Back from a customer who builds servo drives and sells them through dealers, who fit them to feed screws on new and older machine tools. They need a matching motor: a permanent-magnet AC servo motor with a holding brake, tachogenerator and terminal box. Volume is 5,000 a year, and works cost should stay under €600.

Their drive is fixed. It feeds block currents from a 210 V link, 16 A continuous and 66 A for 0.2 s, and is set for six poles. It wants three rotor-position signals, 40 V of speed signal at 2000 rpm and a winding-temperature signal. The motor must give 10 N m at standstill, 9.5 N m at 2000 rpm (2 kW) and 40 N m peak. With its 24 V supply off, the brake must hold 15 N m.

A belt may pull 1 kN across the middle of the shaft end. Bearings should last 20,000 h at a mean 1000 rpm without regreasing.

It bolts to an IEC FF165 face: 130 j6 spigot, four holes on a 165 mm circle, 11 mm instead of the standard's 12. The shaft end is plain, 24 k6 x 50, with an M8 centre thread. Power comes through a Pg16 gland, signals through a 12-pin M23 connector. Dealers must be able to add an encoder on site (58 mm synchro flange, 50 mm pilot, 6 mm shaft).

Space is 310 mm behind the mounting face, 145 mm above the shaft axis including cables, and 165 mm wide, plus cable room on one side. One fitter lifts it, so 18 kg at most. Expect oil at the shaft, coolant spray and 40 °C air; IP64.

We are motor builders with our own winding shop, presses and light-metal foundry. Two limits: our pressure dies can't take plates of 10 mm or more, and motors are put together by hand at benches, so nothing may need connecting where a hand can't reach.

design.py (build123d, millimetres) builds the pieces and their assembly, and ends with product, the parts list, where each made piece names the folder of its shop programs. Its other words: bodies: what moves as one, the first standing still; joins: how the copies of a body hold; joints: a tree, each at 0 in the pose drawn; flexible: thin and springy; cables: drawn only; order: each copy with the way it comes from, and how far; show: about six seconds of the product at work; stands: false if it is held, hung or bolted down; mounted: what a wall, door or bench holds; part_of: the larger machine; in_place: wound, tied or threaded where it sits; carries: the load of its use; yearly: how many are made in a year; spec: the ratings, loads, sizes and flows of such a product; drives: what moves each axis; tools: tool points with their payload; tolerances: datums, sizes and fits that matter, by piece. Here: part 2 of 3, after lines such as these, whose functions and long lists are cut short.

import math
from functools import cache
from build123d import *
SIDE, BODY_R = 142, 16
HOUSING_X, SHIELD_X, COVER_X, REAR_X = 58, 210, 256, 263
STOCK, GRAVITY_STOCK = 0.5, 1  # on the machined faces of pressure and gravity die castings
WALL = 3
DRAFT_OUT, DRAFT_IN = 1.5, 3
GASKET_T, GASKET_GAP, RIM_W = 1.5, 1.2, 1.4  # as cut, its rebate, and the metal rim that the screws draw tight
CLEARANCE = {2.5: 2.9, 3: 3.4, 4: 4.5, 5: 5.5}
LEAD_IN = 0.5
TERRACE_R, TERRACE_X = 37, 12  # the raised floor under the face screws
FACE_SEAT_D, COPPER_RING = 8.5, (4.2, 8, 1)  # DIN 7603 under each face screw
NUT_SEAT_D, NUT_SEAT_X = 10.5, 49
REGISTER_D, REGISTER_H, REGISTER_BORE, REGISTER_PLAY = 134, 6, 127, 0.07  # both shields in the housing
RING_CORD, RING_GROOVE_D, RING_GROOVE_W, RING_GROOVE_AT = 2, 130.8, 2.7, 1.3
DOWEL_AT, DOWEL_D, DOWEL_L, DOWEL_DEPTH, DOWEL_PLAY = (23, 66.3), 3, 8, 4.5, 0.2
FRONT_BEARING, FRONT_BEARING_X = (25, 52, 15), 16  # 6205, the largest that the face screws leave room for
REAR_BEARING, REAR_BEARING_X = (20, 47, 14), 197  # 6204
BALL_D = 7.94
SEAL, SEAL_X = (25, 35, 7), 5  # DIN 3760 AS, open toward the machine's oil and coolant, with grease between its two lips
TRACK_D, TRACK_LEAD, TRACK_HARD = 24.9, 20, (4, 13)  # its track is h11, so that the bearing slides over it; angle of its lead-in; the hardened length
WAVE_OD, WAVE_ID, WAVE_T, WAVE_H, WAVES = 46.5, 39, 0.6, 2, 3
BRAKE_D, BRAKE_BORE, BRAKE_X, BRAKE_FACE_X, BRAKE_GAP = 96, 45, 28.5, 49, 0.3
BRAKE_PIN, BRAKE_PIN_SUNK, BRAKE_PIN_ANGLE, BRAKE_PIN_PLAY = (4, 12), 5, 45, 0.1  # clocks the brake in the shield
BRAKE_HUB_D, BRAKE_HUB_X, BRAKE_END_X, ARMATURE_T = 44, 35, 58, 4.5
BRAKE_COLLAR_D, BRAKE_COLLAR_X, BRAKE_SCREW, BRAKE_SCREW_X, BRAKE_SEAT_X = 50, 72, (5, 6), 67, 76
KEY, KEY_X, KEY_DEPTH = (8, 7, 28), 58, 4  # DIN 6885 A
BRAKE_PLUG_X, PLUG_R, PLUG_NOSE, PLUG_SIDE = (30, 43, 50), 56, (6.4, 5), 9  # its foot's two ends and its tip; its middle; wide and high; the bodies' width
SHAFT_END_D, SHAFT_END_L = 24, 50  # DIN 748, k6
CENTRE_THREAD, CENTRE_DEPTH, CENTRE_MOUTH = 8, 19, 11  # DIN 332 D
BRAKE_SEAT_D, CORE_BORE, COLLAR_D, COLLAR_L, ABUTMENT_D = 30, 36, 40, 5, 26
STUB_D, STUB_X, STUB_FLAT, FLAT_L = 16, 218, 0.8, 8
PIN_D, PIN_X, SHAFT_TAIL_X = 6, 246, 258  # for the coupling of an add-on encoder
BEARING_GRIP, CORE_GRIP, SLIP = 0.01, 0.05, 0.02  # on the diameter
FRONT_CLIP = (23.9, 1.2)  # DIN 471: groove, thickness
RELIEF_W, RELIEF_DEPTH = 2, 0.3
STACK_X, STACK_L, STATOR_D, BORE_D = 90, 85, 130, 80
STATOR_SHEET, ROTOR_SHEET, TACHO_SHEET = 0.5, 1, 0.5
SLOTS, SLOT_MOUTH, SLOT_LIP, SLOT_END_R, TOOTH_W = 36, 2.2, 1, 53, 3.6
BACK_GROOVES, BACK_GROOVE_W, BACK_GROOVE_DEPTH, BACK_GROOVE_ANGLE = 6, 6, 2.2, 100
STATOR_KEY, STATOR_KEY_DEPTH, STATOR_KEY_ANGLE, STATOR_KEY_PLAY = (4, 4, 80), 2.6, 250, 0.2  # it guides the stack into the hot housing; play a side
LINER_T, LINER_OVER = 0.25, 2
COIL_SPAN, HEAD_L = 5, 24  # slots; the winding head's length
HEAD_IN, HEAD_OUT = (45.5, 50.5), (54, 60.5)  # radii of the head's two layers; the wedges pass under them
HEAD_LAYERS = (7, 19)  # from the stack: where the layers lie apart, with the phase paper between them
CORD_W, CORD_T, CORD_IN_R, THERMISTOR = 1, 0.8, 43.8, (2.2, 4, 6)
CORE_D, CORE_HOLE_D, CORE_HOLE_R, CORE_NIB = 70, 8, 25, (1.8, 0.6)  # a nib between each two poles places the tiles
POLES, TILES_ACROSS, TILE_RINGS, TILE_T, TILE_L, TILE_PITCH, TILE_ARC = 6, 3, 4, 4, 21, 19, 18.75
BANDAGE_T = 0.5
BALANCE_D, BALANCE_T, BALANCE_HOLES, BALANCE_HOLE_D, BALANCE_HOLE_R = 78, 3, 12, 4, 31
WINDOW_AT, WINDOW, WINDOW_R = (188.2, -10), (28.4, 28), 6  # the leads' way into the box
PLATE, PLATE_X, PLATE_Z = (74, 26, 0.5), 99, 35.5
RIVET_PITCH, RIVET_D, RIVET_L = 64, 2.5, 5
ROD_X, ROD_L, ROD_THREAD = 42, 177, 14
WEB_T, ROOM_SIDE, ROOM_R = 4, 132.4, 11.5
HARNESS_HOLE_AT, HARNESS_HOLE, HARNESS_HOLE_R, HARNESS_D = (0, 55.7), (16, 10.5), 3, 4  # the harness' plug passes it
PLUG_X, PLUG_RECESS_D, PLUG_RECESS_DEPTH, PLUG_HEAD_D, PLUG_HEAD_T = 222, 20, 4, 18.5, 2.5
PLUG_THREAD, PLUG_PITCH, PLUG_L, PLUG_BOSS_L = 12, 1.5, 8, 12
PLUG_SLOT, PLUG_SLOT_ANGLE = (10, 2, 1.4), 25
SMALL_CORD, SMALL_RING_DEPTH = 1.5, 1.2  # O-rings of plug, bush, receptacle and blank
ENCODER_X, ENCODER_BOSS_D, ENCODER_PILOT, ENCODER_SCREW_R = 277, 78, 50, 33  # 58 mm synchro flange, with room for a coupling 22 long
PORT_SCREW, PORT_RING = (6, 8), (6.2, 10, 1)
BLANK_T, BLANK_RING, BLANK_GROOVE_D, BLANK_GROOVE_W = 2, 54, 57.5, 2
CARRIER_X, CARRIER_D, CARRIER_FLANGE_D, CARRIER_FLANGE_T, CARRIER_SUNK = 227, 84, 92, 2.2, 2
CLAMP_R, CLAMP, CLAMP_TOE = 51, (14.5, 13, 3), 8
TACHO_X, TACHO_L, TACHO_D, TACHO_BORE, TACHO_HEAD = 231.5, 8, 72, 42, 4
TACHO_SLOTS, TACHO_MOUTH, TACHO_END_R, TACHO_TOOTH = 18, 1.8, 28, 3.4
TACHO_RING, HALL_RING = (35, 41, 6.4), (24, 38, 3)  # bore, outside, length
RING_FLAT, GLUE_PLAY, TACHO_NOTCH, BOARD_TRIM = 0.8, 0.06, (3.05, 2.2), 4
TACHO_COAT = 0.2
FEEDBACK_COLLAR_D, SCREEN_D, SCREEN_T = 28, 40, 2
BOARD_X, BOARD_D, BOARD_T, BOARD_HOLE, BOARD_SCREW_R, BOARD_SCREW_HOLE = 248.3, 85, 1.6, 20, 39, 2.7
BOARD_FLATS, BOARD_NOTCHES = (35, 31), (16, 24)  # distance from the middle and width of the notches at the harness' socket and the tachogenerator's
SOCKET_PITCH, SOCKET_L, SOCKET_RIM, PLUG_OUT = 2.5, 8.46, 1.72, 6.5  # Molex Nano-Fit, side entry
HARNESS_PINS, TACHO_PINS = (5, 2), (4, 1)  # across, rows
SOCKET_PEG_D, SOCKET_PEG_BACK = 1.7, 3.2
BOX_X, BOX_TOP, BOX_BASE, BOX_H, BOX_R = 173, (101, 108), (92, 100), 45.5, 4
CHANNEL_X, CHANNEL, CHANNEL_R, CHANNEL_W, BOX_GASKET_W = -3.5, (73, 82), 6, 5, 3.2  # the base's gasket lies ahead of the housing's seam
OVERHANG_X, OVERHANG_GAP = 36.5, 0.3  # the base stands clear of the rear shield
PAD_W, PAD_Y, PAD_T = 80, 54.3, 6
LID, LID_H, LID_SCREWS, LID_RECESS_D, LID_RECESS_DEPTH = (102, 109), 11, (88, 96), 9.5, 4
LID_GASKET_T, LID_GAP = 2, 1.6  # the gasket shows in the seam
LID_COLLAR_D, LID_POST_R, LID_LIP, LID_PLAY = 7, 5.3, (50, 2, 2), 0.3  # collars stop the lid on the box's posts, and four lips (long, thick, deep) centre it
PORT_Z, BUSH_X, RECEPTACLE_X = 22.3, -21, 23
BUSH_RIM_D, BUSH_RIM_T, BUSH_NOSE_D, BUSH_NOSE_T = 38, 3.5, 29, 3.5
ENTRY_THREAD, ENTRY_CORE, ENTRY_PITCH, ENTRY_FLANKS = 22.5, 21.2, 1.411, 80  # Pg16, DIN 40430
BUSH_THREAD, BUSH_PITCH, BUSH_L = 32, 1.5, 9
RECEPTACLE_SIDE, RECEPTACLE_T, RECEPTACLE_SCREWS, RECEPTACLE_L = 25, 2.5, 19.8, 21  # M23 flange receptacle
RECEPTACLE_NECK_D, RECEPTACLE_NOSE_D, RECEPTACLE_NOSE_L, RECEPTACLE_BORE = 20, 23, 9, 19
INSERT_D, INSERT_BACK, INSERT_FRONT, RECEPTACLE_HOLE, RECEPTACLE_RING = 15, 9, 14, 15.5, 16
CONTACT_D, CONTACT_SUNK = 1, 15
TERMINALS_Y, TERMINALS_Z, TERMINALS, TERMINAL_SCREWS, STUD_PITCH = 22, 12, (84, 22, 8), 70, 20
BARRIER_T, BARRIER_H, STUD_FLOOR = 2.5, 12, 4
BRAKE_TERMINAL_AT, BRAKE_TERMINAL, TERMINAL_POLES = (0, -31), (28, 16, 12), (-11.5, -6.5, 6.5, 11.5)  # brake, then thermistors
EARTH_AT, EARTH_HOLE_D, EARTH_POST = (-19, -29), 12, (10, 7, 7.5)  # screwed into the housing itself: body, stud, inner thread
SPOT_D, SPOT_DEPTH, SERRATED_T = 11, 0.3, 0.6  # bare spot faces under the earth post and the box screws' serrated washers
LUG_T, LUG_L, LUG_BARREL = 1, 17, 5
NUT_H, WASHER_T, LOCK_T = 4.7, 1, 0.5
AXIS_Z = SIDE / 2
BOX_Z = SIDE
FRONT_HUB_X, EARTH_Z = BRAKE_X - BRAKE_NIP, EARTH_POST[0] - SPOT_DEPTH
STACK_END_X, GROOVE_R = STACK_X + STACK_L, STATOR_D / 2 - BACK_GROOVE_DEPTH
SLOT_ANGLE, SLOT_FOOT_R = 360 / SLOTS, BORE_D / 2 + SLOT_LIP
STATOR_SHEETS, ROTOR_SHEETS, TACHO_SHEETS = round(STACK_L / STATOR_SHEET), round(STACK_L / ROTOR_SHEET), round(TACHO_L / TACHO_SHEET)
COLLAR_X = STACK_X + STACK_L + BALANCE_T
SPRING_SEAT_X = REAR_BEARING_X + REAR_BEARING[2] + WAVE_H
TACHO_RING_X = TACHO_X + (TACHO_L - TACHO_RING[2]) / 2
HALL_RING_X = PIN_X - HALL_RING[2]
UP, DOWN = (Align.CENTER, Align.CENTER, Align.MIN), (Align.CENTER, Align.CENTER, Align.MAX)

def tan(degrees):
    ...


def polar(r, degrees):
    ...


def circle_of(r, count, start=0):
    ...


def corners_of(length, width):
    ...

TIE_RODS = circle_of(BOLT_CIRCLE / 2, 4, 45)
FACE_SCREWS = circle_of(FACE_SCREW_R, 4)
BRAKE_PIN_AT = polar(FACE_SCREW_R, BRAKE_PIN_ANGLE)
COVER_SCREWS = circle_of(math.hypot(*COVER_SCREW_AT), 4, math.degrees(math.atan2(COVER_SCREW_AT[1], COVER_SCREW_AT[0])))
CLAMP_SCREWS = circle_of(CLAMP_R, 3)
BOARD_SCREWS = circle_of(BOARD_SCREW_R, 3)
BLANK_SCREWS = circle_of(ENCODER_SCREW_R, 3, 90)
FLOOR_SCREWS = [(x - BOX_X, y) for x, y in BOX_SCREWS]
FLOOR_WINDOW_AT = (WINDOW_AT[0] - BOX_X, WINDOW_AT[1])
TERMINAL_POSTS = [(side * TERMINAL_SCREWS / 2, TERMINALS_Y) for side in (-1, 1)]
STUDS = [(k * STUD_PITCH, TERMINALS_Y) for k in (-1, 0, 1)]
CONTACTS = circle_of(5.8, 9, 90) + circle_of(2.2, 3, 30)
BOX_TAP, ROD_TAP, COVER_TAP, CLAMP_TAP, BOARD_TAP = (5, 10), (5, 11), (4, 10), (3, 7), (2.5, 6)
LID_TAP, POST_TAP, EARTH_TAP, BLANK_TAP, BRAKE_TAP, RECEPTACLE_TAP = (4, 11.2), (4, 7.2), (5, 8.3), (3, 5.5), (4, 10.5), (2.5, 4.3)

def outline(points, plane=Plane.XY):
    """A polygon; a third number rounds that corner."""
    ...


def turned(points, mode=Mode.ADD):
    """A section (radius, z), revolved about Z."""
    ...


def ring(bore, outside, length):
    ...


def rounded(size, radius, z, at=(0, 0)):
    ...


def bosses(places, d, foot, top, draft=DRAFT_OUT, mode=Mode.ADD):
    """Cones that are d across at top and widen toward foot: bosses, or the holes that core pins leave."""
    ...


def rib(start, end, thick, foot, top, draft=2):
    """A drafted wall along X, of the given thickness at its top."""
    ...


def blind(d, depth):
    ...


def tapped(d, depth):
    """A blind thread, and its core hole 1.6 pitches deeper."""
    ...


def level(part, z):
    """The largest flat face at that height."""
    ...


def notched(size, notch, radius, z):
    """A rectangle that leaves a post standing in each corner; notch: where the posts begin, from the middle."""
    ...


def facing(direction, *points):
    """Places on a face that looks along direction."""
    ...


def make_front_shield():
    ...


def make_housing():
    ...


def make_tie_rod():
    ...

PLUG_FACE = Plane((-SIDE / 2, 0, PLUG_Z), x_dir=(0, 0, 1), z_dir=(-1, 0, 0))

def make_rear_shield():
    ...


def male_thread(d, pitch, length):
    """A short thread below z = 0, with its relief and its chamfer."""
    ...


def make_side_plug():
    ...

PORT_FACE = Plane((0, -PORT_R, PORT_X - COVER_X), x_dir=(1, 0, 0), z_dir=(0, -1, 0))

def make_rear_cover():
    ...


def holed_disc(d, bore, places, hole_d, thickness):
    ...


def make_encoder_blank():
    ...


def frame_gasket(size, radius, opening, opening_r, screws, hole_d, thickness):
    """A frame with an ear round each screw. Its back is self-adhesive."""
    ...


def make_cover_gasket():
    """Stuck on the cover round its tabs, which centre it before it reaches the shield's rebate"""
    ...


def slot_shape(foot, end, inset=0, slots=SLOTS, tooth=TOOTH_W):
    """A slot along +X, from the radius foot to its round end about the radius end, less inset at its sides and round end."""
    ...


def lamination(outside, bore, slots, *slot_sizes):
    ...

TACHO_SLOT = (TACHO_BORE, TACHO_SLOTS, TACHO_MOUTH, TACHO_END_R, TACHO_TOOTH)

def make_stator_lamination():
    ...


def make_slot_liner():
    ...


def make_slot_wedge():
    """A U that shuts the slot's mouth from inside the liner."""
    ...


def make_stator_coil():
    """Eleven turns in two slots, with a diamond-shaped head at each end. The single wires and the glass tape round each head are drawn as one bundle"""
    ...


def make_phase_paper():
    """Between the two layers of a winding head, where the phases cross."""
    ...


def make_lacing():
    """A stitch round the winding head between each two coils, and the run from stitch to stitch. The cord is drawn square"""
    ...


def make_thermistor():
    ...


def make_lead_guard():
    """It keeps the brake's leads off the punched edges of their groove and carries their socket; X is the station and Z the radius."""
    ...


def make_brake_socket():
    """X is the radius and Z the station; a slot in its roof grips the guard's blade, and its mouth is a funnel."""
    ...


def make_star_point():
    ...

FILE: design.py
# ---------------------------------------------------------------- rotor
def shaft_steps():
    """Diameter and end of each step of the shaft, from its tip."""
    return [(SHAFT_END_D, 0), (TRACK_D, FRONT_BEARING_X), (FRONT_BEARING[0] + BEARING_GRIP, FRONT_BEARING_X + FRONT_BEARING[2]), (BRAKE_SEAT_D - SLIP, BRAKE_SEAT_X),
            (CORE_BORE - 1.6, STACK_X - BALANCE_T), (CORE_BORE + CORE_GRIP, COLLAR_X), (COLLAR_D, COLLAR_X + COLLAR_L), (ABUTMENT_D, REAR_BEARING_X),
            (REAR_BEARING[0] + BEARING_GRIP, STUB_X), (STUB_D - SLIP, PIN_X), (PIN_D, SHAFT_TAIL_X)]


TRACK_FOOT_R = SHAFT_END_D / 2 - RELIEF_DEPTH
SHAFT_FLATS = [(BRAKE_SEAT_D, BRAKE_SCREW_X), (STUB_D, PLUG_X + 1)]  # for set screws: diameter and station


def shaft_contour(steps, stock=0):
    """Each step has a chamfer at the end that its parts come over; stock widens it on steps that are left for grinding."""
    points, start = [], -SHAFT_END_L
    for (d, end), (finished, _) in zip(steps, shaft_steps()):
        r, edge = d / 2, (1 if start < 0 else 0.3) + stock * (d > finished)
        if finished == TRACK_D:
            points += [(TRACK_FOOT_R, start), (r, start + (r - TRACK_FOOT_R) / tan(TRACK_LEAD))]
        else:
            points += [(r - edge, start), (r, start + edge)] if start <= COLLAR_X else [(r, start)]
        points += [(r, end - edge), (r - edge, end)] if end > COLLAR_X else [(r, end)]
        start = end
    return points


# Floor diameter, start and end: a relief at each ground shoulder, and the circlip's groove
SHAFT_GROOVES = [*[(round(d) - 2 * RELIEF_DEPTH, end - RELIEF_W, end) for d, end in shaft_steps()[:4] if d != TRACK_D],
                 (FRONT_CLIP[0], FRONT_BEARING_X - FRONT_CLIP[1] - 0.1, FRONT_BEARING_X),
                 *[(d - 2 * RELIEF_DEPTH, start, start + RELIEF_W) for d, start in ((REAR_BEARING[0], REAR_BEARING_X), (STUB_D, STUB_X))]]


def make_shaft():
    with BuildPart() as part:
        turned([(0, -SHAFT_END_L), *shaft_contour(shaft_steps()), (0, SHAFT_TAIL_X)])
        for d, start, end in SHAFT_GROOVES:
            turned([(d / 2, start), (COLLAR_D, start), (COLLAR_D, end), (d / 2, end)], Mode.SUBTRACT)
        with facing((0, 0, -1), (0, 0, -SHAFT_END_L)):
            tapped(CENTRE_THREAD, CENTRE_DEPTH)
            Cone(0, CENTRE_MOUTH / 2, CENTRE_MOUTH / 2 / tan(30), align=DOWN, mode=Mode.SUBTRACT)
        with BuildSketch(Plane((0, BRAKE_SEAT_D / 2 - KEY_DEPTH, KEY_X), x_dir=(0, 0, 1), z_dir=(0, 1, 0))):
            SlotOverall(KEY[2], KEY[0])
        extrude(amount=KEY[1], mode=Mode.SUBTRACT)
        with Locations(*[(STUB_FLAT - d / 2, 0, x) for d, x in SHAFT_FLATS]):
            Box(STUB_D, STUB_D, FLAT_L, align=(Align.MAX, Align.CENTER, Align.CENTER), mode=Mode.SUBTRACT)
    return part.part


CORE_HOLES, BALANCE_PLACES = circle_of(CORE_HOLE_R, POLES), circle_of(BALANCE_HOLE_R, BALANCE_HOLES)


def make_rotor_lamination():
    """A hole lies under the middle of each pole; the press' fixture sets each of the four packs by these holes to the shaft's keyseat."""
    with BuildPart() as part:
        with BuildSketch():
            Circle(CORE_D / 2)
            with PolarLocations(CORE_D / 2, POLES, 180 / POLES):
                RectangleRounded(2 * CORE_NIB[1], CORE_NIB[0], 0.4)
            Circle(CORE_BORE / 2, mode=Mode.SUBTRACT)
            with Locations(*CORE_HOLES):
                Circle(CORE_HOLE_D / 2, mode=Mode.SUBTRACT)
        extrude(amount=ROTOR_SHEET)
    return part.part


def make_balance_ring():
    return holed_disc(BALANCE_D, CORE_BORE, BALANCE_PLACES, BALANCE_HOLE_D, BALANCE_T)


def make_magnet_tile():
    with BuildPart() as part:
        with BuildSketch(Plane.XZ):
            with Locations((CORE_D / 2, 0)):
                Rectangle(TILE_T, TILE_L, align=(Align.MIN, Align.CENTER))
        revolve(axis=Axis.Z, revolution_arc=TILE_ARC)
    return part.part


def make_bandage():
    return ring(CORE_D + 2 * TILE_T, CORE_D + 2 * (TILE_T + BANDAGE_T), STACK_L)


# ---------------------------------------------------------------- brake, bearings and seals
def make_brake_body():
    """A recess in its back centres it on the bearing's outer ring, and clamps that ring."""
    r, seat, length = BRAKE_D / 2, (FRONT_BEARING[1] + SLIP) / 2, BRAKE_FACE_X - BRAKE_X
    floor = FRONT_BEARING_X + FRONT_BEARING[2] - BRAKE_X
    with BuildPart() as part:
        turned([(BRAKE_BORE / 2, floor), (seat, floor), (seat, 1), (seat + 1, 0), (r - 1, 0), (r, 1), (r, length),
                (r - 5, length), (r - 5, length - 0.5), (r - 15, length - 0.5), (r - 15, length), (r - 20, length), (r - 20, length - 3), (BRAKE_BORE / 2, length - 3)])
        with facing((0, 0, -1), (*BRAKE_PIN_AT, 0)):
            blind(BRAKE_PIN[0] - BEARING_GRIP, BRAKE_PIN_SUNK)
        with facing((0, 0, -1), *[(x, y, 0) for x, y in FACE_SCREWS]):
            blind(*BRAKE_TAP)
    return part.part


def make_brake_plug():
    """The coil's ends come out in it; X is the radius and Z the station."""
    start, end, tip = BRAKE_PLUG_X
    with BuildPart() as part:
        with Locations((PLUG_R + 4, 0, start)):
            Box(PLUG_R, PLUG_SIDE, end - start, align=(Align.MAX, Align.CENTER, Align.MIN))
        Cylinder(BRAKE_D / 2, end, align=UP, mode=Mode.SUBTRACT)
        extrude(rounded(PLUG_NOSE[::-1], 0.8, end, (PLUG_R, 0)), tip - end)
        chamfer(part.faces().sort_by(Axis.Z)[-1].edges(), 0.6)
    return part.part


BRAKE_SCREW_FEET = [(90, BRAKE_SEAT_D / 2 - KEY_DEPTH + KEY[1]), (180, BRAKE_SEAT_D / 2 - STUB_FLAT)]  # angle and radius: one bears on the key, one on a flat


def make_brake_armature():
    """Hub, flat ring spring and armature, riveted together; drawn released."""
    r, hub, bore = BRAKE_D / 2, BRAKE_HUB_D / 2, BRAKE_SEAT_D / 2
    face, end = BRAKE_FACE_X + BRAKE_GAP - BRAKE_HUB_X, BRAKE_END_X - BRAKE_HUB_X
    spring, collar, tail = face + ARMATURE_T, BRAKE_COLLAR_D / 2, BRAKE_COLLAR_X - BRAKE_HUB_X
    with BuildPart() as part:
        turned([(bore, 0), (hub, 0), (hub, spring + 0.5), (r - 16, spring + 0.5), (r - 16, spring), (r - 20, spring), (r - 20, face), (r, face), (r, spring),
                (r - 6, spring), (r - 6, spring + 0.5), (r - 4, spring + 0.5), (r - 4, end), (collar, end), (collar, tail), (bore + LEAD_IN, tail), (bore, tail - LEAD_IN)])
        Box(KEY[0], bore + KEY[1] - KEY_DEPTH + 0.3, tail, align=(Align.CENTER, Align.MIN, Align.MIN), mode=Mode.SUBTRACT)
        for angle, _ in BRAKE_SCREW_FEET:
            with facing((*polar(1, angle), 0), (*polar(collar, angle), BRAKE_SCREW_X - BRAKE_HUB_X)):
                blind(BRAKE_SCREW[0], collar - bore + 1)
        with Locations((0, 0, end)):
            with PolarLocations(r - 11, 3):
                Cylinder(3.5, 1.2, align=UP)
    return part.part


def parallel_key(width, height, length):
    with BuildPart() as part:
        with BuildSketch():
            SlotOverall(length, width)
        extrude(amount=height)
        chamfer(part.edges().group_by(Axis.Z)[0] + part.edges().group_by(Axis.Z)[-1], 0.25)
    return part.part


def circlip(groove, thickness, width):
    with BuildPart() as part:
        with BuildSketch():
            with Locations((-0.5, 0)):
                Circle(groove / 2 + width - 0.5)
            with PolarLocations(groove / 2 + 2.3, 2, -11, 44):
                Circle(2.2)
                Circle(1, mode=Mode.SUBTRACT)
            Circle(groove / 2, mode=Mode.SUBTRACT)
            Rectangle(groove, 2, align=(Align.MIN, Align.CENTER), mode=Mode.SUBTRACT)
        extrude(amount=thickness)
    return part.part


def bearing_rings(bore, outside, width):
    """Inner ring with its raceway, and outer ring with shields and balls; the balls are drawn as one ring"""
    split, pitch = bore + 0.32 * (outside - bore), (bore + outside) / 4
    with BuildPart() as inner:
        add(ring(bore, split, width))
        with Locations((0, 0, width / 2)):
            Torus(pitch, BALL_D / 2 + SLIP, mode=Mode.SUBTRACT)
    with BuildPart() as outer:
        add(ring(split + 0.5, outside, width))
        chamfer(outer.edges().filter_by(GeomType.CIRCLE).group_by(SortBy.RADIUS)[-1], 0.3)
        with Locations((0, 0, width / 2)):
            Torus(pitch, BALL_D / 2)
    return inner.part, outer.part


def make_shaft_seal():
    """Its back and the second lip lie at z = 0."""
    bore, r, width = SEAL[0] / 2, SEAL[1] / 2 + 0.12, SEAL[2]
    with BuildPart() as part:
        turned([(bore - 0.1, 0.3), (bore - 0.1, 0), (r - 0.4, 0), (r, 0.4), (r, width - 0.8), (r - 0.4, width), (r - 1.3, width), (r - 1.3, 1.5), (bore + 1.9, 1.5), (bore + 1.9, width - 1),
                (bore + 0.8, width - 1), (bore - 0.2, width - 2.2), (bore + 0.8, 2), (bore + 0.8, 1.2)])
    return part.part


def make_wave_spring():
    """Free height 3.6 at 85 N/mm; drawn 0.1 into the bearing and into its seat."""
    lift, steps = (WAVE_H + 0.2 - WAVE_T) / 2, 12 * WAVES
    with BuildPart() as part:
        for k in range(steps):
            loft([outline([(r, z + lift * (1 - math.cos(2 * WAVES * math.pi * i / steps))) for r, z in ((WAVE_ID / 2, 0), (WAVE_OD / 2, 0), (WAVE_OD / 2, WAVE_T), (WAVE_ID / 2, WAVE_T))],
                          Plane.XZ.rotated((0, 0, 360 * i / steps))) for i in (k, k + 1)], ruled=True)
    return part.part


def make_grommet():
    """Slit, so that it goes round the made-up harness, which it grips. Its groove takes the web of the rear shield, whose faces lie at z = -STOCK and WEB_T."""
    lip = 1
    with BuildPart() as part:
        extrude(rounded([side + 2 * lip for side in HARNESS_HOLE], HARNESS_HOLE_R + lip, -STOCK), -lip)
        extrude(rounded(HARNESS_HOLE, HARNESS_HOLE_R, -STOCK), WEB_T + STOCK)
        extrude(rounded([side + 2 * lip for side in HARNESS_HOLE], HARNESS_HOLE_R + lip, WEB_T), lip)
        Hole(HARNESS_D / 2)
        Box(HARNESS_HOLE[0], 0.1, 4 * WEB_T, align=(Align.MIN, Align.CENTER, Align.CENTER), mode=Mode.SUBTRACT)
    return part.part


def o_ring(bore, cord):
    with BuildPart() as part:
        Torus((bore + cord) / 2, cord / 2)
    return part.part


# ---------------------------------------------------------------- feedback unit
def hub_contour():
    """Collar, seat and shoulder of the tachogenerator's ring, magnetic screen, seat of the Hall ring."""
    collar, seat, pilot = FEEDBACK_COLLAR_D / 2, (TACHO_RING[0] - GLUE_PLAY) / 2, (HALL_RING[0] - GLUE_PLAY) / 2
    start, stop = TACHO_RING_X - 0.5, TACHO_RING_X + TACHO_RING[2]
    points = [(collar - LEAD_IN, STUB_X), (collar, STUB_X + LEAD_IN), (collar, start), (seat - 0.3, start), (seat, start + 0.3), (seat, stop), (seat + 1, stop),
              (seat + 1, HALL_RING_X - SCREEN_T), (SCREEN_D / 2, HALL_RING_X - SCREEN_T), (SCREEN_D / 2, HALL_RING_X), (pilot, HALL_RING_X), (pilot, PIN_X - 0.3), (pilot - 0.3, PIN_X)]
    return [(r, x - STUB_X) for r, x in points]


HUB_L = PIN_X - STUB_X
HUB_FLATS = [(RING_FLAT - (bore - GLUE_PLAY) / 2, x - early - STUB_X, x + length - STUB_X)  # level, start and end
             for (bore, _, length), x, early in ((TACHO_RING, TACHO_RING_X, 0.5), (HALL_RING, HALL_RING_X, 0))]


def make_feedback_hub():
    with BuildPart() as part:
        turned([(STUB_D / 2, 0.3), (STUB_D / 2 + 0.3, 0), *hub_contour(), (STUB_D / 2, HUB_L)])
        with facing((-1, 0, 0), (-FEEDBACK_COLLAR_D / 2, 0, PLUG_X - STUB_X)):
            blind(4, FEEDBACK_COLLAR_D / 2)
        for x, start, end in HUB_FLATS:
            with Locations((x, 0, start)):
                Box(SCREEN_D, SCREEN_D, end - start, align=(Align.MAX, Align.CENTER, Align.MIN), mode=Mode.SUBTRACT)
    return part.part


def magnet_ring(bore, outside, length):
    with BuildPart() as part:
        with BuildSketch():
            Circle(outside / 2)
            Circle(bore / 2, mode=Mode.SUBTRACT)
            with Locations((-bore / 2, 0)):
                Rectangle(2 * RING_FLAT, 2 * math.sqrt(bore * RING_FLAT))
        extrude(amount=length)
    return part.part


CARRIER_L = BOARD_X - CARRIER_X
CARRIER_PIN_AT = (-CARRIER_D / 2, 0, TACHO_X + TACHO_L / 2 - CARRIER_X)
CARRIER_OUTSIDE = [(CARRIER_D / 2 - 0.3, CARRIER_L), (CARRIER_D / 2, CARRIER_L - 0.3), (CARRIER_D / 2, CARRIER_FLANGE_T), ((CARRIER_FLANGE_D - REGISTER_PLAY) / 2, CARRIER_FLANGE_T),
                   ((CARRIER_FLANGE_D - REGISTER_PLAY) / 2, 0)]
CARRIER_INSIDE = [(TACHO_D / 2 + 0.3, CARRIER_L), (TACHO_D / 2, CARRIER_L - 0.3), (TACHO_D / 2, TACHO_X - CARRIER_X), (TACHO_D / 2 - 1.5, TACHO_X - CARRIER_X), (TACHO_D / 2 - 1.5, 0)]


def make_feedback_carrier():
    with BuildPart() as part:
        turned(CARRIER_OUTSIDE + CARRIER_INSIDE[::-1])
        with Locations(*[(x, y, CARRIER_L) for x, y in BOARD_SCREWS]):
            tapped(*BOARD_TAP)
        with facing((-1, 0, 0), CARRIER_PIN_AT):
            blind(DOWEL_D - BEARING_GRIP, DOWEL_L)
    return part.part


def make_carrier_clamp():
    with BuildPart() as part:
        with BuildSketch():
            with Locations((CLAMP[0] / 2 - CLAMP_TOE, 0)):
                RectangleRounded(*CLAMP[:2], 2)
            Circle(CLEARANCE[3] / 2, mode=Mode.SUBTRACT)
        extrude(amount=CLAMP[2])
    return part.part


def make_tacho_lamination():
    with BuildPart() as part:
        extrude(lamination(TACHO_D - GLUE_PLAY, *TACHO_SLOT), TACHO_SHEET)
        with Locations((-TACHO_D / 2, 0, 0)):
            Box(2 * TACHO_NOTCH[1], TACHO_NOTCH[0], TACHO_SHEET, align=UP, mode=Mode.SUBTRACT)
    return part.part


def make_tacho_insulation():
    """Epoxy resin, cured on the stack's ends and in its slots before winding."""
    foot, outer = TACHO_BORE / 2 + SLOT_LIP, TACHO_D / 2 - TACHO_NOTCH[1] - 0.3
    iron, room = lamination(TACHO_D, *TACHO_SLOT), slot_shape(foot - 1, TACHO_END_R, TACHO_COAT, TACHO_SLOTS, TACHO_TOOTH)
    with BuildPart() as part:
        Cylinder(outer, TACHO_L + 2 * TACHO_COAT)
        Hole(foot + 0.2)
        extrude(iron, TACHO_L / 2, both=True, mode=Mode.SUBTRACT)
        with BuildSketch():
            with PolarLocations(0, TACHO_SLOTS, 180 / TACHO_SLOTS):
                add(room)
        extrude(amount=TACHO_L, both=True, mode=Mode.SUBTRACT)
    return part.part


def make_tacho_winding():
    """Three phases of fine wire in star, drawn as one body"""
    foot = TACHO_BORE / 2 + SLOT_LIP + 0.5
    side = slot_shape(foot, TACHO_END_R, TACHO_COAT, TACHO_SLOTS, TACHO_TOOTH)
    with BuildPart() as part:
        with BuildSketch():
            with PolarLocations(0, TACHO_SLOTS, 180 / TACHO_SLOTS):
                add(side)
        extrude(amount=TACHO_L / 2 + 1.5)
        low, high, outer = TACHO_L / 2 + 0.5, TACHO_L / 2 + TACHO_HEAD, TACHO_END_R + 4.5
        turned([(foot - 0.5, low, 0.4), (outer, low, 1), (outer, high, 1.6), (foot - 0.5, high, 1.6)])
        mirror(about=Plane.XY)
    return part.part


def make_hall_board():
    with BuildPart() as part:
        with BuildSketch():
            Circle(BOARD_D / 2)
            for side, flat, width, (across, _) in zip((1, -1), BOARD_FLATS, BOARD_NOTCHES, (HARNESS_PINS, TACHO_PINS)):
                with Locations((0, side * (flat + BOARD_D / 2))):
                    RectangleRounded(width, BOARD_D, 1, mode=Mode.SUBTRACT)
                with Locations((0, side * (flat - SOCKET_PEG_BACK))), GridLocations((across - 1) * SOCKET_PITCH, 0, 2, 1):
                    Circle(SOCKET_PEG_D / 2, mode=Mode.SUBTRACT)
            Circle(BOARD_HOLE / 2, mode=Mode.SUBTRACT)
            with PolarLocations(0, len(BOARD_SCREWS)):
                SlotArc(Edge.make_circle(BOARD_SCREW_R, start_angle=-BOARD_TRIM, end_angle=BOARD_TRIM), BOARD_SCREW_HOLE, mode=Mode.SUBTRACT)
        extrude(amount=BOARD_T)
    return part.part


def socket_size(across, rows):
    return (across - 1) * SOCKET_PITCH + 2 * SOCKET_RIM, rows * SOCKET_PITCH + 1.8


def socket(pins):
    """Its mouth is at y = 0 and faces +Y; the plug's latch drops behind the barb on its roof, which keys it too."""
    width, height = socket_size(*pins)
    with BuildPart() as part:
        Box(width, SOCKET_L, height, align=(Align.CENTER, Align.MAX, Align.MIN))
        with Locations((0, 0, 0.7)):
            Box(width - 1.4, PLUG_OUT, height - 1.4, align=(Align.CENTER, Align.MAX, Align.MIN), mode=Mode.SUBTRACT)
        extrude(outline([(-0.5, height), (-2.5, height + 0.7), (-2.5, height)], Plane.YZ), 1.5, both=True)
    return part.part


def plug(pins):
    """The ten-way one passes a 14 hole."""
    width, height = socket_size(*pins)
    latch = [(PLUG_OUT, height - 0.8), (PLUG_OUT, height + 1.6), (-4, height + 1.6), (-4, height + 0.8), (-3.2, height + 0.1), (-2.52, height + 0.1), (-2.52, height + 0.8),
             (PLUG_OUT - 1.2, height + 0.8), (PLUG_OUT - 1.2, height - 0.8)]
    with BuildPart() as part:
        with Locations((0, 0, 0.7 + SLIP)):
            Box(width - 1.4 - 2 * SLIP, 2 * PLUG_OUT, height - 1.4 - 2 * SLIP, align=UP)
        extrude(outline(latch, Plane.YZ), 1.5, both=True)
    return part.part


# ---------------------------------------------------------------- terminal box
LID_PLACES, POSTS = corners_of(*LID_SCREWS), [*TERMINAL_POSTS, BRAKE_TERMINAL_AT]
PAD_FACE = Plane((0, -PAD_Y, PORT_Z), x_dir=(1, 0, 0), z_dir=(0, -1, 0))
RECEPTACLE_PLACES = [(RECEPTACLE_X + x, y) for x, y in corners_of(RECEPTACLE_SCREWS, RECEPTACLE_SCREWS)]


def box_size(z, inset=0):
    return [low + (high - low) * z / BOX_H - 2 * inset for low, high in zip(BOX_BASE, BOX_TOP)]


def box_room(z, near, post_r):
    """The inside at that height, with a round post in each corner."""
    length, width = box_size(z, WALL)
    with BuildSketch(Plane.XY.offset(z)) as sketch:
        with Locations((0, (width / 2 - near) / 2)):
            RectangleRounded(length, width / 2 + near, 3)
        with Locations(*LID_PLACES):
            Circle(post_r, mode=Mode.SUBTRACT)
        fillet(sketch.vertices(), 0.8)
    return sketch.sketch


@cache
def box_casting():
    """The terminal box as it leaves the die."""
    top, face = BOX_H + STOCK, PAD_Y + 0.3
    with BuildPart() as part:
        loft([rounded(box_size(z), BOX_R, z) for z in (-STOCK, top)])
        loft([outline([(-w, -y), (w, -y), (w, 0), (-w, 0)], Plane.XY.offset(z)) for w, y, z in ((PAD_W / 2, face, -STOCK), (PAD_W / 2 + 1, face + 0.7, top))])
        # the wall behind the pad is thicker, for its threads
        loft([box_room(WALL, PAD_Y - PAD_T - 0.6, LID_POST_R + 0.7), box_room(top, PAD_Y - PAD_T + 0.6, LID_POST_R)], mode=Mode.SUBTRACT)
        fillet(level(part, WALL).edges(), 0.6)
        # bosses and the floor's openings
        with Locations((0, PAD_T - PAD_Y, 0)):
            add(rib(-PAD_W / 2 - 0.5, PAD_W / 2 + 0.5, 2.2, WALL - 1, PORT_Z + BUSH_THREAD / 2 + 2, DRAFT_OUT))
        bosses(POSTS, 2 * POST_TAP[0] + 0.5, WALL - 1, TERMINALS_Z, DRAFT_IN)
        bosses(POSTS, POST_TAP[0] - 1.5, TERMINALS_Z, TERMINALS_Z - 6.5, DRAFT_IN, Mode.SUBTRACT)
        bosses([EARTH_AT], EARTH_HOLE_D, WALL, -STOCK, 5, Mode.SUBTRACT)
        bosses(LID_PLACES, 2.6, top, top - 8.5, 2.2, Mode.SUBTRACT)
        extrude(rounded(WINDOW, WINDOW_R, -STOCK, FLOOR_WINDOW_AT), WALL + STOCK, taper=-5, mode=Mode.SUBTRACT)
        bosses(FLOOR_SCREWS, CLEARANCE[5], WALL, -STOCK, 5, Mode.SUBTRACT)
    return part.part


def channel(width):
    """A band along the line of the base's gasket."""
    with BuildSketch() as sketch:
        with Locations((CHANNEL_X, 0)):
            RectangleRounded(CHANNEL[0] + width, CHANNEL[1] + width, CHANNEL_R + width / 2)
            RectangleRounded(CHANNEL[0] - width, CHANNEL[1] - width, CHANNEL_R - width / 2, mode=Mode.SUBTRACT)
    return sketch.sketch


def make_terminal_box():
    with BuildPart() as part:
        add(box_casting())
        with Locations((0, -PAD_Y, 0)):
            Box(SIDE, SIDE, BOX_H, align=(Align.CENTER, Align.MIN, Align.MIN), mode=Mode.INTERSECT)
        with Locations((OVERHANG_X, 0, 0)):
            Box(SIDE, SIDE, OVERHANG_GAP, align=(Align.MIN, Align.CENTER, Align.MIN), mode=Mode.SUBTRACT)
        extrude(channel(CHANNEL_W), GASKET_GAP, mode=Mode.SUBTRACT)
        for places, z, thread in ((LID_PLACES, BOX_H, LID_TAP), (POSTS, TERMINALS_Z, POST_TAP)):
            with Locations(*[(x, y, z) for x, y in places]):
                tapped(*thread)
        with Locations(*[(x, y, WALL) for x, y in FLOOR_SCREWS]):
            blind(SPOT_D, SPOT_DEPTH)
        with Locations(PAD_FACE):
            with Locations((BUSH_X, 0)):
                blind(BUSH_THREAD, BUSH_L)
                blind(BUSH_THREAD + 4, SMALL_RING_DEPTH)
            with Locations((RECEPTACLE_X, 0)):
                blind(RECEPTACLE_HOLE, BUSH_L)
                blind(RECEPTACLE_RING + 4, SMALL_RING_DEPTH)
            with Locations(*RECEPTACLE_PLACES):
                tapped(*RECEPTACLE_TAP)
    return part.part

def make_lid():
    """z = 0 is the box's rim."""
    under, (long, thick, deep) = LID_H - WALL, LID_LIP
    room = [side / 2 - LID_PLAY for side in box_size(BOX_H, WALL)]
    with BuildPart() as part:
        extrude(rounded(LID, BOX_R, LID_GAP), LID_H - LID_GAP, taper=DRAFT_OUT)
        fillet(part.faces().sort_by(Axis.Z)[-1].edges(), 0.8)
        # room, collars and lips
        loft([notched([side - 2 * (WALL + 1 + lean) for side in LID], [(side - LID_RECESS_D) / 2 - 2.5 - lean for side in LID_SCREWS], 6, z)
              for z, lean in ((LID_GAP, 0), (under, (under - LID_GAP) * tan(DRAFT_IN)))], mode=Mode.SUBTRACT)
        fillet(level(part, under).edges(), 1)
        bosses(LID_PLACES, LID_COLLAR_D, LID_GAP, 0, DRAFT_IN)
        for turn, reach in ((0, room[1]), (90, room[0]), (180, PAD_Y - PAD_T + 0.6 - LID_PLAY), (270, room[0])):
            wall = LID[0 if turn % 180 else 1] / 2 - WALL
            lip = [(wall, under + 1), (wall, LID_GAP), (reach + 0.1, LID_GAP), (reach, 0.5 - deep), (reach - 0.5, -deep), (reach - thick, -deep), (reach - thick - 0.5, under + 1)]
            with BuildPart(mode=Mode.PRIVATE) as bar:
                extrude(outline(lip, Plane.YZ), long, both=True)
                add(rib(-LID[1], LID[1], long, under + 1, -deep, DRAFT_IN).rotate(Axis.Z, 90), mode=Mode.INTERSECT)
            add(bar.part.rotate(Axis.Z, turn))
        bosses(LID_PLACES, LID_RECESS_D - 0.4, LID_H, LID_H - LID_RECESS_DEPTH, DRAFT_IN, Mode.SUBTRACT)
        bosses(LID_PLACES, CLEARANCE[4], LID_H - LID_RECESS_DEPTH, 0, 1, Mode.SUBTRACT)
    return part.part


def make_lid_gasket():
    """Stuck under the lid, round its lips and collars."""
    return frame_gasket([side - 0.4 for side in BOX_TOP], BOX_R, box_size(BOX_H, WALL), 2.5, LID_PLACES, LID_COLLAR_D + 0.4, LID_GASKET_T)


def make_box_gasket():
    """Stuck into its groove under the box"""
    with BuildPart() as part:
        extrude(channel(BOX_GASKET_W), GASKET_T)
    return part.part


BUSH_H = BUSH_RIM_T + BUSH_NOSE_T
BUSH_OUTSIDE = [(BUSH_NOSE_D / 2 - LEAD_IN, BUSH_H), (BUSH_NOSE_D / 2, BUSH_H - LEAD_IN), (BUSH_NOSE_D / 2, BUSH_RIM_T), (BUSH_RIM_D / 2 - LEAD_IN, BUSH_RIM_T),
                (BUSH_RIM_D / 2, BUSH_RIM_T - LEAD_IN), (BUSH_RIM_D / 2, 0), *male_thread(BUSH_THREAD, BUSH_PITCH, BUSH_L)]


def make_entry_bush():
    """Its rim is knurled."""
    with BuildPart() as part:
        turned([*BUSH_OUTSIDE, (ENTRY_THREAD / 2, -BUSH_L), (ENTRY_THREAD / 2, BUSH_H)])
    return part.part


def make_receptacle_body():
    with BuildPart() as part:
        with BuildSketch():
            RectangleRounded(RECEPTACLE_SIDE, RECEPTACLE_SIDE, 2.5)
            Circle(INSERT_D / 2, mode=Mode.SUBTRACT)
            with GridLocations(RECEPTACLE_SCREWS, RECEPTACLE_SCREWS, 2, 2):
                Circle(CLEARANCE[2.5] / 2, mode=Mode.SUBTRACT)
        extrude(amount=RECEPTACLE_T)
        add(ring(INSERT_D, RECEPTACLE_NECK_D, RECEPTACLE_L - RECEPTACLE_NOSE_L))
        with Locations((0, 0, RECEPTACLE_L - RECEPTACLE_NOSE_L)):
            add(ring(INSERT_D, RECEPTACLE_BORE + 2 * SLIP, INSERT_FRONT + RECEPTACLE_NOSE_L - RECEPTACLE_L))
    return part.part


def make_receptacle_sleeve():
    """M23 x 1 for the cable plug's nut; a key in its bore codes the plug."""
    with BuildPart() as part:
        add(ring(RECEPTACLE_BORE, RECEPTACLE_NOSE_D, RECEPTACLE_NOSE_L))
        chamfer(part.edges().filter_by(GeomType.CIRCLE).group_by(SortBy.RADIUS)[-1], 0.6)
        with Locations((0, RECEPTACLE_BORE / 2, 2)):
            Box(1.8, 1.6, RECEPTACLE_NOSE_L - 4, align=UP)
    return part.part


def make_receptacle_insert():
    with BuildPart() as part:
        with Locations((0, 0, -INSERT_BACK)):
            Cylinder(INSERT_D / 2 + SLIP, INSERT_BACK + INSERT_FRONT, align=UP)
        with Locations((0, 0, INSERT_FRONT)):
            Cylinder(RECEPTACLE_BORE / 2 - 0.9, 1, align=UP)
        with Locations(*[(x, y, INSERT_FRONT + 1) for x, y in CONTACTS]):
            blind(CONTACT_D - SLIP, CONTACT_SUNK)
    return part.part


def make_receptacle_pin():
    with BuildPart() as part:
        Cylinder(CONTACT_D / 2, CONTACT_SUNK + 4.5, align=UP)
        fillet(part.edges().sort_by(Axis.Z)[-1], 0.4)
    return part.part


def make_terminal_board():
    """Three studs with their heads sunk below, and a barrier between each two"""
    length, width, height = TERMINALS
    with BuildPart() as part:
        extrude(rounded((length, width), 4, 0), height, taper=DRAFT_OUT)
        with BuildSketch(Plane.XY.offset(height)):
            with GridLocations(STUD_PITCH, 0, 2, 1):
                RectangleRounded(BARRIER_T + 0.6, width - 2, 1)
        extrude(amount=BARRIER_H, taper=DRAFT_OUT)
        with BuildSketch():
            with GridLocations(STUD_PITCH, 0, 3, 1):
                RegularPolygon(4.2, 6, major_radius=False)
        extrude(amount=height - STUD_FLOOR, taper=1, mode=Mode.SUBTRACT)
        bosses([(x, 0) for x, _ in STUDS], 5.2, height, height - STUD_FLOOR, 1, Mode.SUBTRACT)
        ends = [(x, 0) for x, _ in TERMINAL_POSTS]
        bosses(ends, 8.8, height, height - STUD_FLOOR, 1, Mode.SUBTRACT)
        bosses(ends, CLEARANCE[4], height - STUD_FLOOR, 0, 1, Mode.SUBTRACT)
    return part.part


def make_ring_lug():
    with BuildPart() as part:
        with BuildSketch():
            Circle(5)
            Rectangle(LUG_BARREL, LUG_L - 4, align=(Align.CENTER, Align.MAX))
            Circle(2.65, mode=Mode.SUBTRACT)
        extrude(amount=LUG_T)
        with BuildSketch(Plane.XZ.offset(LUG_L)):
            with Locations((0, LUG_BARREL / 2 - 0.1)):
                Circle(LUG_BARREL / 2 + 0.1)
        extrude(amount=-8)
    return part.part


def make_brake_terminal():
    length, width, height = BRAKE_TERMINAL
    with BuildPart() as part:
        Box(length, width, height, align=UP)
        with Locations((0, 0, height)):
            CounterBoreHole(CLEARANCE[4] / 2, 4.3, height - STUD_FLOOR)
            with Locations(*[(x, way * (width - 7) / 2) for x in TERMINAL_POLES for way in (-1, 1)]):
                blind(3.4, 3)
        for way in (-1, 1):
            with facing((0, way, 0), *[(x, way * width / 2, 4.5) for x in TERMINAL_POLES]):
                blind(3, 3)
    return part.part


# ---------------------------------------------------------------- fasteners
def shank(d, length):
    turned([(0, 0), (d / 2, 0), (d / 2, 0.12 * d - length), (0.38 * d, -length), (0, -length)])


def hexagon(across, z, height, mode=Mode.ADD):
    extrude(outline(circle_of(across / math.sqrt(3), 6), Plane.XY.offset(z)), height, mode=mode)


def cap_screw(d, length):
    head, key = {4: (7, 3), 5: (8.5, 4), 6: (10, 5)}[d]
    with BuildPart() as part:
        turned([(0, 0), (head / 2, 0), (head / 2, 0.9 * d), (head / 2 - 0.1 * d, d), (0, d)])
        shank(d, length)
        hexagon(key, 0.45 * d, d, Mode.SUBTRACT)
    return part.part


def pan_screw(d, length):
    head, height = {2.5: (5, 2.1), 3: (5.6, 2.4), 4: (8, 3.1), 5: (9.5, 3.7)}[d]
    with BuildPart() as part:
        turned([(0, 0), (head / 2, 0), (head / 2, height, 0.55 * height), (0, height)])
        shank(d, length)
        with Locations((0, 0, 0.45 * height)):
            for turn in (0, 90):
                Box(0.5 * head, 0.12 * head, height, rotation=(0, 0, turn), align=UP, mode=Mode.SUBTRACT)
    return part.part


def hex_head(height):
    hexagon(8, 0, height)
    turned([(0, 0), (4, 0), (4.7, 0.55), (4.7, height - 0.55), (4, height), (0, height)], Mode.INTERSECT)


def make_nut():
    with BuildPart() as part:
        hex_head(NUT_H)
        Hole(2.5)
    return part.part


def make_stud():
    with BuildPart() as part:
        hex_head(3.5)
        shank(5, 20)
    return part.part


def make_earth_post():
    body, stud, depth = EARTH_POST
    with BuildPart() as part:
        hex_head(body)
        shank(EARTH_TAP[0], stud)
        with Locations((0, 0, body)):
            blind(EARTH_TAP[0], depth)
    return part.part


def set_screw(d, length):
    with BuildPart() as part:
        shank(d, length)
        hexagon(d / 2, -2.3, 2.3, Mode.SUBTRACT)
    return part.part


def dowel_pin(d, length):
    with BuildPart() as part:
        Cylinder(d / 2, length, align=UP)
        chamfer(part.edges().filter_by(GeomType.CIRCLE), d / 10)
    return part.part


def make_plate_rivet():
    with BuildPart() as part:
        shank(RIVET_D + 0.04, RIVET_L)
        with BuildSketch(Plane.XZ):
            with BuildLine():
                Polyline((0, 1.5), (0, 0), (2.2, 0))
                TangentArc((0, 1.5), (2.2, 0), tangent=(1, 0))
            make_face()
        revolve(axis=Axis.Z)
    return part.part


# ---------------------------------------------------------------- places
MOTOR = Plane((0, 0, AXIS_Z), x_dir=(0, 1, 0), z_dir=(1, 0, 0)).location
BOX = Pos(BOX_X, 0, BOX_Z)
PAD = BOX * PAD_FACE.location
RECEPTACLE = PAD * Pos(RECEPTACLE_X, 0, 0)
PLUG = MOTOR * Pos(0, 0, SHIELD_X) * PLUG_FACE.location * Pos(0, 0, -PLUG_RECESS_DEPTH)
PLATE_FACE = Plane((PLATE_X, -SIDE / 2, AXIS_Z + PLATE_Z), x_dir=(1, 0, 0), z_dir=(0, -1, 0)).location
FLIP = Rot(180, 0, 0)
SLOT_PLACES = [SLOT_ANGLE * (k + 0.5) for k in range(SLOTS)]
COILS = len(SLOT_PLACES[::2])
PORT = MOTOR * Pos(0, 0, COVER_X) * PORT_FACE.location
PACKS, STAGGER = [round(ROTOR_SHEETS * k / TILE_RINGS) for k in range(TILE_RINGS + 1)], SLOT_ANGLE / TILE_RINGS  # the rotor's packs are staggered by a quarter of a slot pitch each
SHEET_TURNS = [k * STAGGER for k in range(TILE_RINGS) for _ in range(PACKS[k], PACKS[k + 1])]
TILE_PLACES = [(STACK_X + PACKS[k] * ROTOR_SHEET + TILE_L / 2, 360 * pole / POLES + TILE_PITCH * (tile - (TILES_ACROSS - 1) / 2) - TILE_ARC / 2 + k * STAGGER)
               for k in range(TILE_RINGS) for pole in range(POLES) for tile in range(TILES_ACROSS)]
HEAD_END_X, NOSE_R = STACK_X + STACK_L + HEAD_L, (HEAD_IN[0] + HEAD_OUT[1]) / 2
FIRST_COIL, THERMISTOR_COILS, STAR_COIL = 2, (2, 3, 4), 16  # a thermistor lies in the knuckle of the first coil of each phase
THERMISTOR_X, THERMISTOR_R = STACK_END_X + HEAD_LAYERS[1], HEAD_IN[1] + LINER_T + 0.1 + THERMISTOR[0] / 2
NUT_Z = TERMINALS_Z + TERMINALS[2]
LUG_Z = NUT_Z + NUT_H
BOARD_TOP_X = BOARD_X + BOARD_T


def at(x, place=(0, 0), turn=0):
    """A place at a station of the motor's axis."""
    return MOTOR * Pos(*place, x) * Rot(0, 0, turn)


def outward(x, r, angle):
    """A place beside the motor's axis, with Z pointing away from it and X along it."""
    return MOTOR * Plane((*polar(r, angle), x), x_dir=(0, 0, 1), z_dir=(*polar(1, angle), 0)).location


def nose_angle(coil):
    return SLOT_PLACES[2 * coil] + COIL_SPAN * SLOT_ANGLE / 2


if __name__ == "__main__":
    front_inner, front_outer = bearing_rings(*FRONT_BEARING)
    rear_inner, rear_outer = bearing_rings(*REAR_BEARING)
    stator_sheet, rotor_sheet, tacho_sheet = make_stator_lamination(), make_rotor_lamination(), make_tacho_lamination()
    liner, wedge, coil, tile, balance_ring = make_slot_liner(), make_slot_wedge(), make_stator_coil(), make_magnet_tile(), make_balance_ring()
    tie_rod, nut, washer, dowel, rivet = make_tie_rod(), make_nut(), ring(5.3, 10, WASHER_T), dowel_pin(DOWEL_D, DOWEL_L), make_plate_rivet()
    clamp, stud, lug, pin, shield_ring = make_carrier_clamp(), make_stud(), make_ring_lug(), make_receptacle_pin(), o_ring(STATOR_D, RING_CORD)
    face_screw, cover_screw, box_screw = cap_screw(4, 25), cap_screw(4, 16), cap_screw(5, 12)
    lid_screw, post_screw, clamp_screw, blank_screw, small_screw = pan_screw(4, 16), pan_screw(4, 10), pan_screw(3, 8), pan_screw(3, 6), pan_screw(2.5, 6)
    copper_ring, lock, serrated, brake_screw = ring(*COPPER_RING), ring(5.3, 10, LOCK_T), ring(5.3, 10, SERRATED_T), set_screw(*BRAKE_SCREW)
    paper, lacing, thermistor, heads = make_phase_paper(), make_lacing(), make_thermistor(), (at(STACK_X) * FLIP, at(STACK_END_X))
    terminals = [*((x, y, LUG_Z + LUG_T) for x, y in STUDS), (*EARTH_AT, EARTH_Z)]
    groove = RING_GROOVE_AT + RING_GROOVE_W / 2
    assembly = Compound(children=[
        at(0) * make_front_shield(),  # Front shield-1
        at(HOUSING_X) * make_housing(),  # Housing-1
        at(SHIELD_X) * make_rear_shield(),  # Rear shield-1
        *[at(x) * shield_ring for x in (HOUSING_X + groove, SHIELD_X - groove)],  # Shield ring
        *[at(x - DOWEL_L / 2, DOWEL_AT) * dowel for x in (HOUSING_X, SHIELD_X)],  # Dowel
        *[at(ROD_X, place) * tie_rod for place in TIE_RODS],  # Tie rod
        *[at(NUT_SEAT_X - WASHER_T, place) * washer for place in TIE_RODS],  # Tie washer
        *[at(NUT_SEAT_X - WASHER_T - NUT_H, place) * nut for place in TIE_RODS],  # Tie nut
        *[at(STACK_X + k * STATOR_SHEET) * stator_sheet for k in range(STATOR_SHEETS)],  # Stator lamination
        outward(STACK_X + STACK_L / 2, STATOR_D / 2 - STATOR_KEY_DEPTH, STATOR_KEY_ANGLE) * parallel_key(*STATOR_KEY),  # Stator key-1
        outward(0, 0, BACK_GROOVE_ANGLE) * make_lead_guard(),  # Lead guard-1
        at(0, turn=BACK_GROOVE_ANGLE) * make_brake_socket(),  # Brake socket-1
        *[at(STACK_X - LINER_OVER, turn=angle) * liner for angle in SLOT_PLACES],  # Slot liner
        *[at(STACK_X - LINER_OVER, turn=angle) * wedge for angle in SLOT_PLACES],  # Slot wedge
        *[at(STACK_X + STACK_L / 2, turn=angle) * coil for angle in SLOT_PLACES[::2]],  # Stator coil
        *[head * Pos(0, 0, HEAD_LAYERS[0]) * paper for head in heads],  # Phase paper
        *[head * lacing for head in heads],  # Lacing
        *[at(THERMISTOR_X, polar(THERMISTOR_R, nose_angle(k)), nose_angle(k)) * thermistor for k in THERMISTOR_COILS],  # Thermistor
        at(HEAD_END_X, polar(NOSE_R, nose_angle(STAR_COIL)), nose_angle(STAR_COIL)) * make_star_point(),  # Star point-1
        at(0) * make_shaft(),  # Shaft-1
        *[at(x) * balance_ring for x in (STACK_X - BALANCE_T, STACK_X + STACK_L)],  # Balance ring
        *[at(STACK_X + k * ROTOR_SHEET, turn=turn) * rotor_sheet for k, turn in enumerate(SHEET_TURNS)],  # Rotor lamination
        *[at(x, turn=angle) * tile for x, angle in TILE_PLACES],  # Magnet tile
        at(STACK_X) * make_bandage(),  # Bandage-1
        at(BRAKE_X) * make_brake_body(),  # Brake body-1
        at(BRAKE_HUB_X) * make_brake_armature(),  # Brake armature-1
        at(0, turn=BACK_GROOVE_ANGLE) * make_brake_plug(),  # Brake plug-1
        at(BRAKE_X + BRAKE_PIN_SUNK - BRAKE_PIN[1], BRAKE_PIN_AT) * dowel_pin(*BRAKE_PIN),  # Brake pin-1
        outward(KEY_X, BRAKE_SEAT_D / 2 - KEY_DEPTH, 90) * parallel_key(*KEY),  # Brake key-1
        *[outward(BRAKE_SCREW_X, r + BRAKE_SCREW[1], angle) * brake_screw for angle, r in BRAKE_SCREW_FEET],  # Brake screw
        *[at(TERRACE_X, place) * copper_ring for place in FACE_SCREWS],  # Face ring
        *[at(TERRACE_X, place) * FLIP * face_screw for place in FACE_SCREWS],  # Face screw
        at(FRONT_BEARING_X) * front_inner,  # Front bearing inner-1
        at(FRONT_BEARING_X) * front_outer,  # Front bearing outer-1
        at(FRONT_BEARING_X - FRONT_CLIP[1]) * circlip(*FRONT_CLIP, 3),  # Bearing circlip-1
        at(SEAL_X + SEAL[2]) * FLIP * make_shaft_seal(),  # Shaft seal-1
        at(REAR_BEARING_X) * rear_inner,  # Rear bearing inner-1
        at(REAR_BEARING_X) * rear_outer,  # Rear bearing outer-1
        at(SPRING_SEAT_X - WAVE_H - 0.1) * make_wave_spring(),  # Wave spring-1
        at(SHIELD_X, HARNESS_HOLE_AT) * make_grommet(),  # Grommet-1
        at(STUB_X) * make_feedback_hub(),  # Feedback hub-1
        at(PLUG_X, (STUB_FLAT - STUB_D / 2 - 6, 0)) * Rot(0, -90, 0) * set_screw(4, 6),  # Set screw-1
        at(TACHO_RING_X) * magnet_ring(*TACHO_RING),  # Tacho magnet-1
        at(HALL_RING_X) * magnet_ring(*HALL_RING),  # Hall magnet-1
        at(CARRIER_X) * make_feedback_carrier(),  # Feedback carrier-1
        outward(TACHO_X + TACHO_L / 2, CARRIER_D / 2 - DOWEL_L, 180) * dowel,  # Dowel-3
        *[at(TACHO_X + k * TACHO_SHEET) * tacho_sheet for k in range(TACHO_SHEETS)],  # Tacho lamination
        at(TACHO_X + TACHO_L / 2) * make_tacho_insulation(),  # Tacho insulation-1
        at(TACHO_X + TACHO_L / 2) * make_tacho_winding(),  # Tacho winding-1
        *[at(CARRIER_X + CARRIER_FLANGE_T, place, 120 * k) * clamp for k, place in enumerate(CLAMP_SCREWS)],  # Carrier clamp
        *[at(CARRIER_X + CARRIER_FLANGE_T + CLAMP[2], place) * clamp_screw for place in CLAMP_SCREWS],  # Clamp screw
        at(BOARD_X) * make_hall_board(),  # Hall board-1
        *[at(BOARD_TOP_X, place) * small_screw for place in BOARD_SCREWS],  # Board screw
        at(BOARD_TOP_X, (0, BOARD_FLATS[0])) * socket(HARNESS_PINS),  # Harness socket-1
        at(BOARD_TOP_X, (0, BOARD_FLATS[0])) * plug(HARNESS_PINS),  # Harness plug-1
        at(BOARD_TOP_X, (0, -BOARD_FLATS[1]), 180) * socket(TACHO_PINS),  # Tacho socket-1
        at(BOARD_TOP_X, (0, -BOARD_FLATS[1]), 180) * plug(TACHO_PINS),  # Tacho plug-1
        PLUG * Rot(0, 0, 90 - PLUG_SLOT_ANGLE) * make_side_plug(),  # Side plug-1
        PLUG * Pos(0, 0, -SMALL_RING_DEPTH / 2) * o_ring(PLUG_THREAD, SMALL_CORD),  # Plug ring-1
        at(COVER_X - GASKET_T) * make_cover_gasket(),  # Cover gasket-1
        at(COVER_X) * make_rear_cover(),  # Rear cover-1
        *[at(REAR_X, place) * cover_screw for place in COVER_SCREWS],  # Cover screw
        at(ENCODER_X - SMALL_RING_DEPTH / 2) * o_ring(BLANK_RING, SMALL_CORD),  # Blank ring-1
        at(ENCODER_X) * make_encoder_blank(),  # Encoder blank-1
        *[at(ENCODER_X + BLANK_T, place) * blank_screw for place in BLANK_SCREWS],  # Blank screw
        PORT * ring(*PORT_RING),  # Port ring-1
        PORT * Pos(0, 0, PORT_RING[2]) * cap_screw(*PORT_SCREW),  # Port screw-1
        BOX * Pos(0, 0, GASKET_GAP - GASKET_T) * make_box_gasket(),  # Box gasket-1
        BOX * make_terminal_box(),  # Terminal box-1
        *[BOX * Pos(x, y, WALL - SPOT_DEPTH) * serrated for x, y in FLOOR_SCREWS],  # Box lock washer
        *[BOX * Pos(x, y, WALL - SPOT_DEPTH + SERRATED_T) * box_screw for x, y in FLOOR_SCREWS],  # Box screw
        BOX * Pos(0, TERMINALS_Y, TERMINALS_Z) * make_terminal_board(),  # Terminal board-1
        *[BOX * Pos(x, y, NUT_Z - STUD_FLOOR) * post_screw for x, y in TERMINAL_POSTS],  # Post screw
        *[BOX * Pos(x, y, NUT_Z - STUD_FLOOR) * FLIP * stud for x, y in STUDS],  # Stud
        *[BOX * Pos(x, y, z) * nut for z in (NUT_Z, LUG_Z + LUG_T + WASHER_T + LOCK_T) for x, y in STUDS],  # Stud nut
        *[BOX * Pos(x, y, LUG_Z) * lug for x, y in STUDS],  # Ring lug
        *[BOX * Pos(x, y, z) * washer for x, y, z in terminals],  # Terminal washer
        *[BOX * Pos(x, y, z + WASHER_T) * lock for x, y, z in terminals],  # Terminal lock washer
        BOX * Pos(*EARTH_AT, -SPOT_DEPTH) * make_earth_post(),  # Earth post-1
        BOX * Pos(*EARTH_AT, EARTH_Z + WASHER_T + LOCK_T) * pan_screw(5, 8),  # Earth screw-1
        BOX * Pos(*BRAKE_TERMINAL_AT, TERMINALS_Z) * Rot(0, 0, 90) * make_brake_terminal(),  # Brake terminal-1
        BOX * Pos(*BRAKE_TERMINAL_AT, TERMINALS_Z + STUD_FLOOR) * post_screw,  # Post screw-3
        PAD * Pos(BUSH_X, 0, 0) * make_entry_bush(),  # Entry bush-1
        PAD * Pos(BUSH_X, 0, -SMALL_RING_DEPTH / 2) * o_ring(BUSH_THREAD, SMALL_CORD),  # Bush ring-1
        RECEPTACLE * Pos(0, 0, -SMALL_RING_DEPTH / 2) * o_ring(RECEPTACLE_RING, SMALL_CORD),  # Receptacle ring-1
        RECEPTACLE * make_receptacle_body(),  # Receptacle body-1
        RECEPTACLE * Pos(0, 0, RECEPTACLE_L - RECEPTACLE_NOSE_L) * make_receptacle_sleeve(),  # Receptacle sleeve-1
        RECEPTACLE * make_receptacle_insert(),  # Receptacle insert-1
        *[RECEPTACLE * Pos(x, y, INSERT_FRONT + 1 - CONTACT_SUNK) * pin for x, y in CONTACTS],  # Receptacle pin
        *[PAD * Pos(x, y, RECEPTACLE_T) * small_screw for x, y in RECEPTACLE_PLACES],  # Receptacle screw
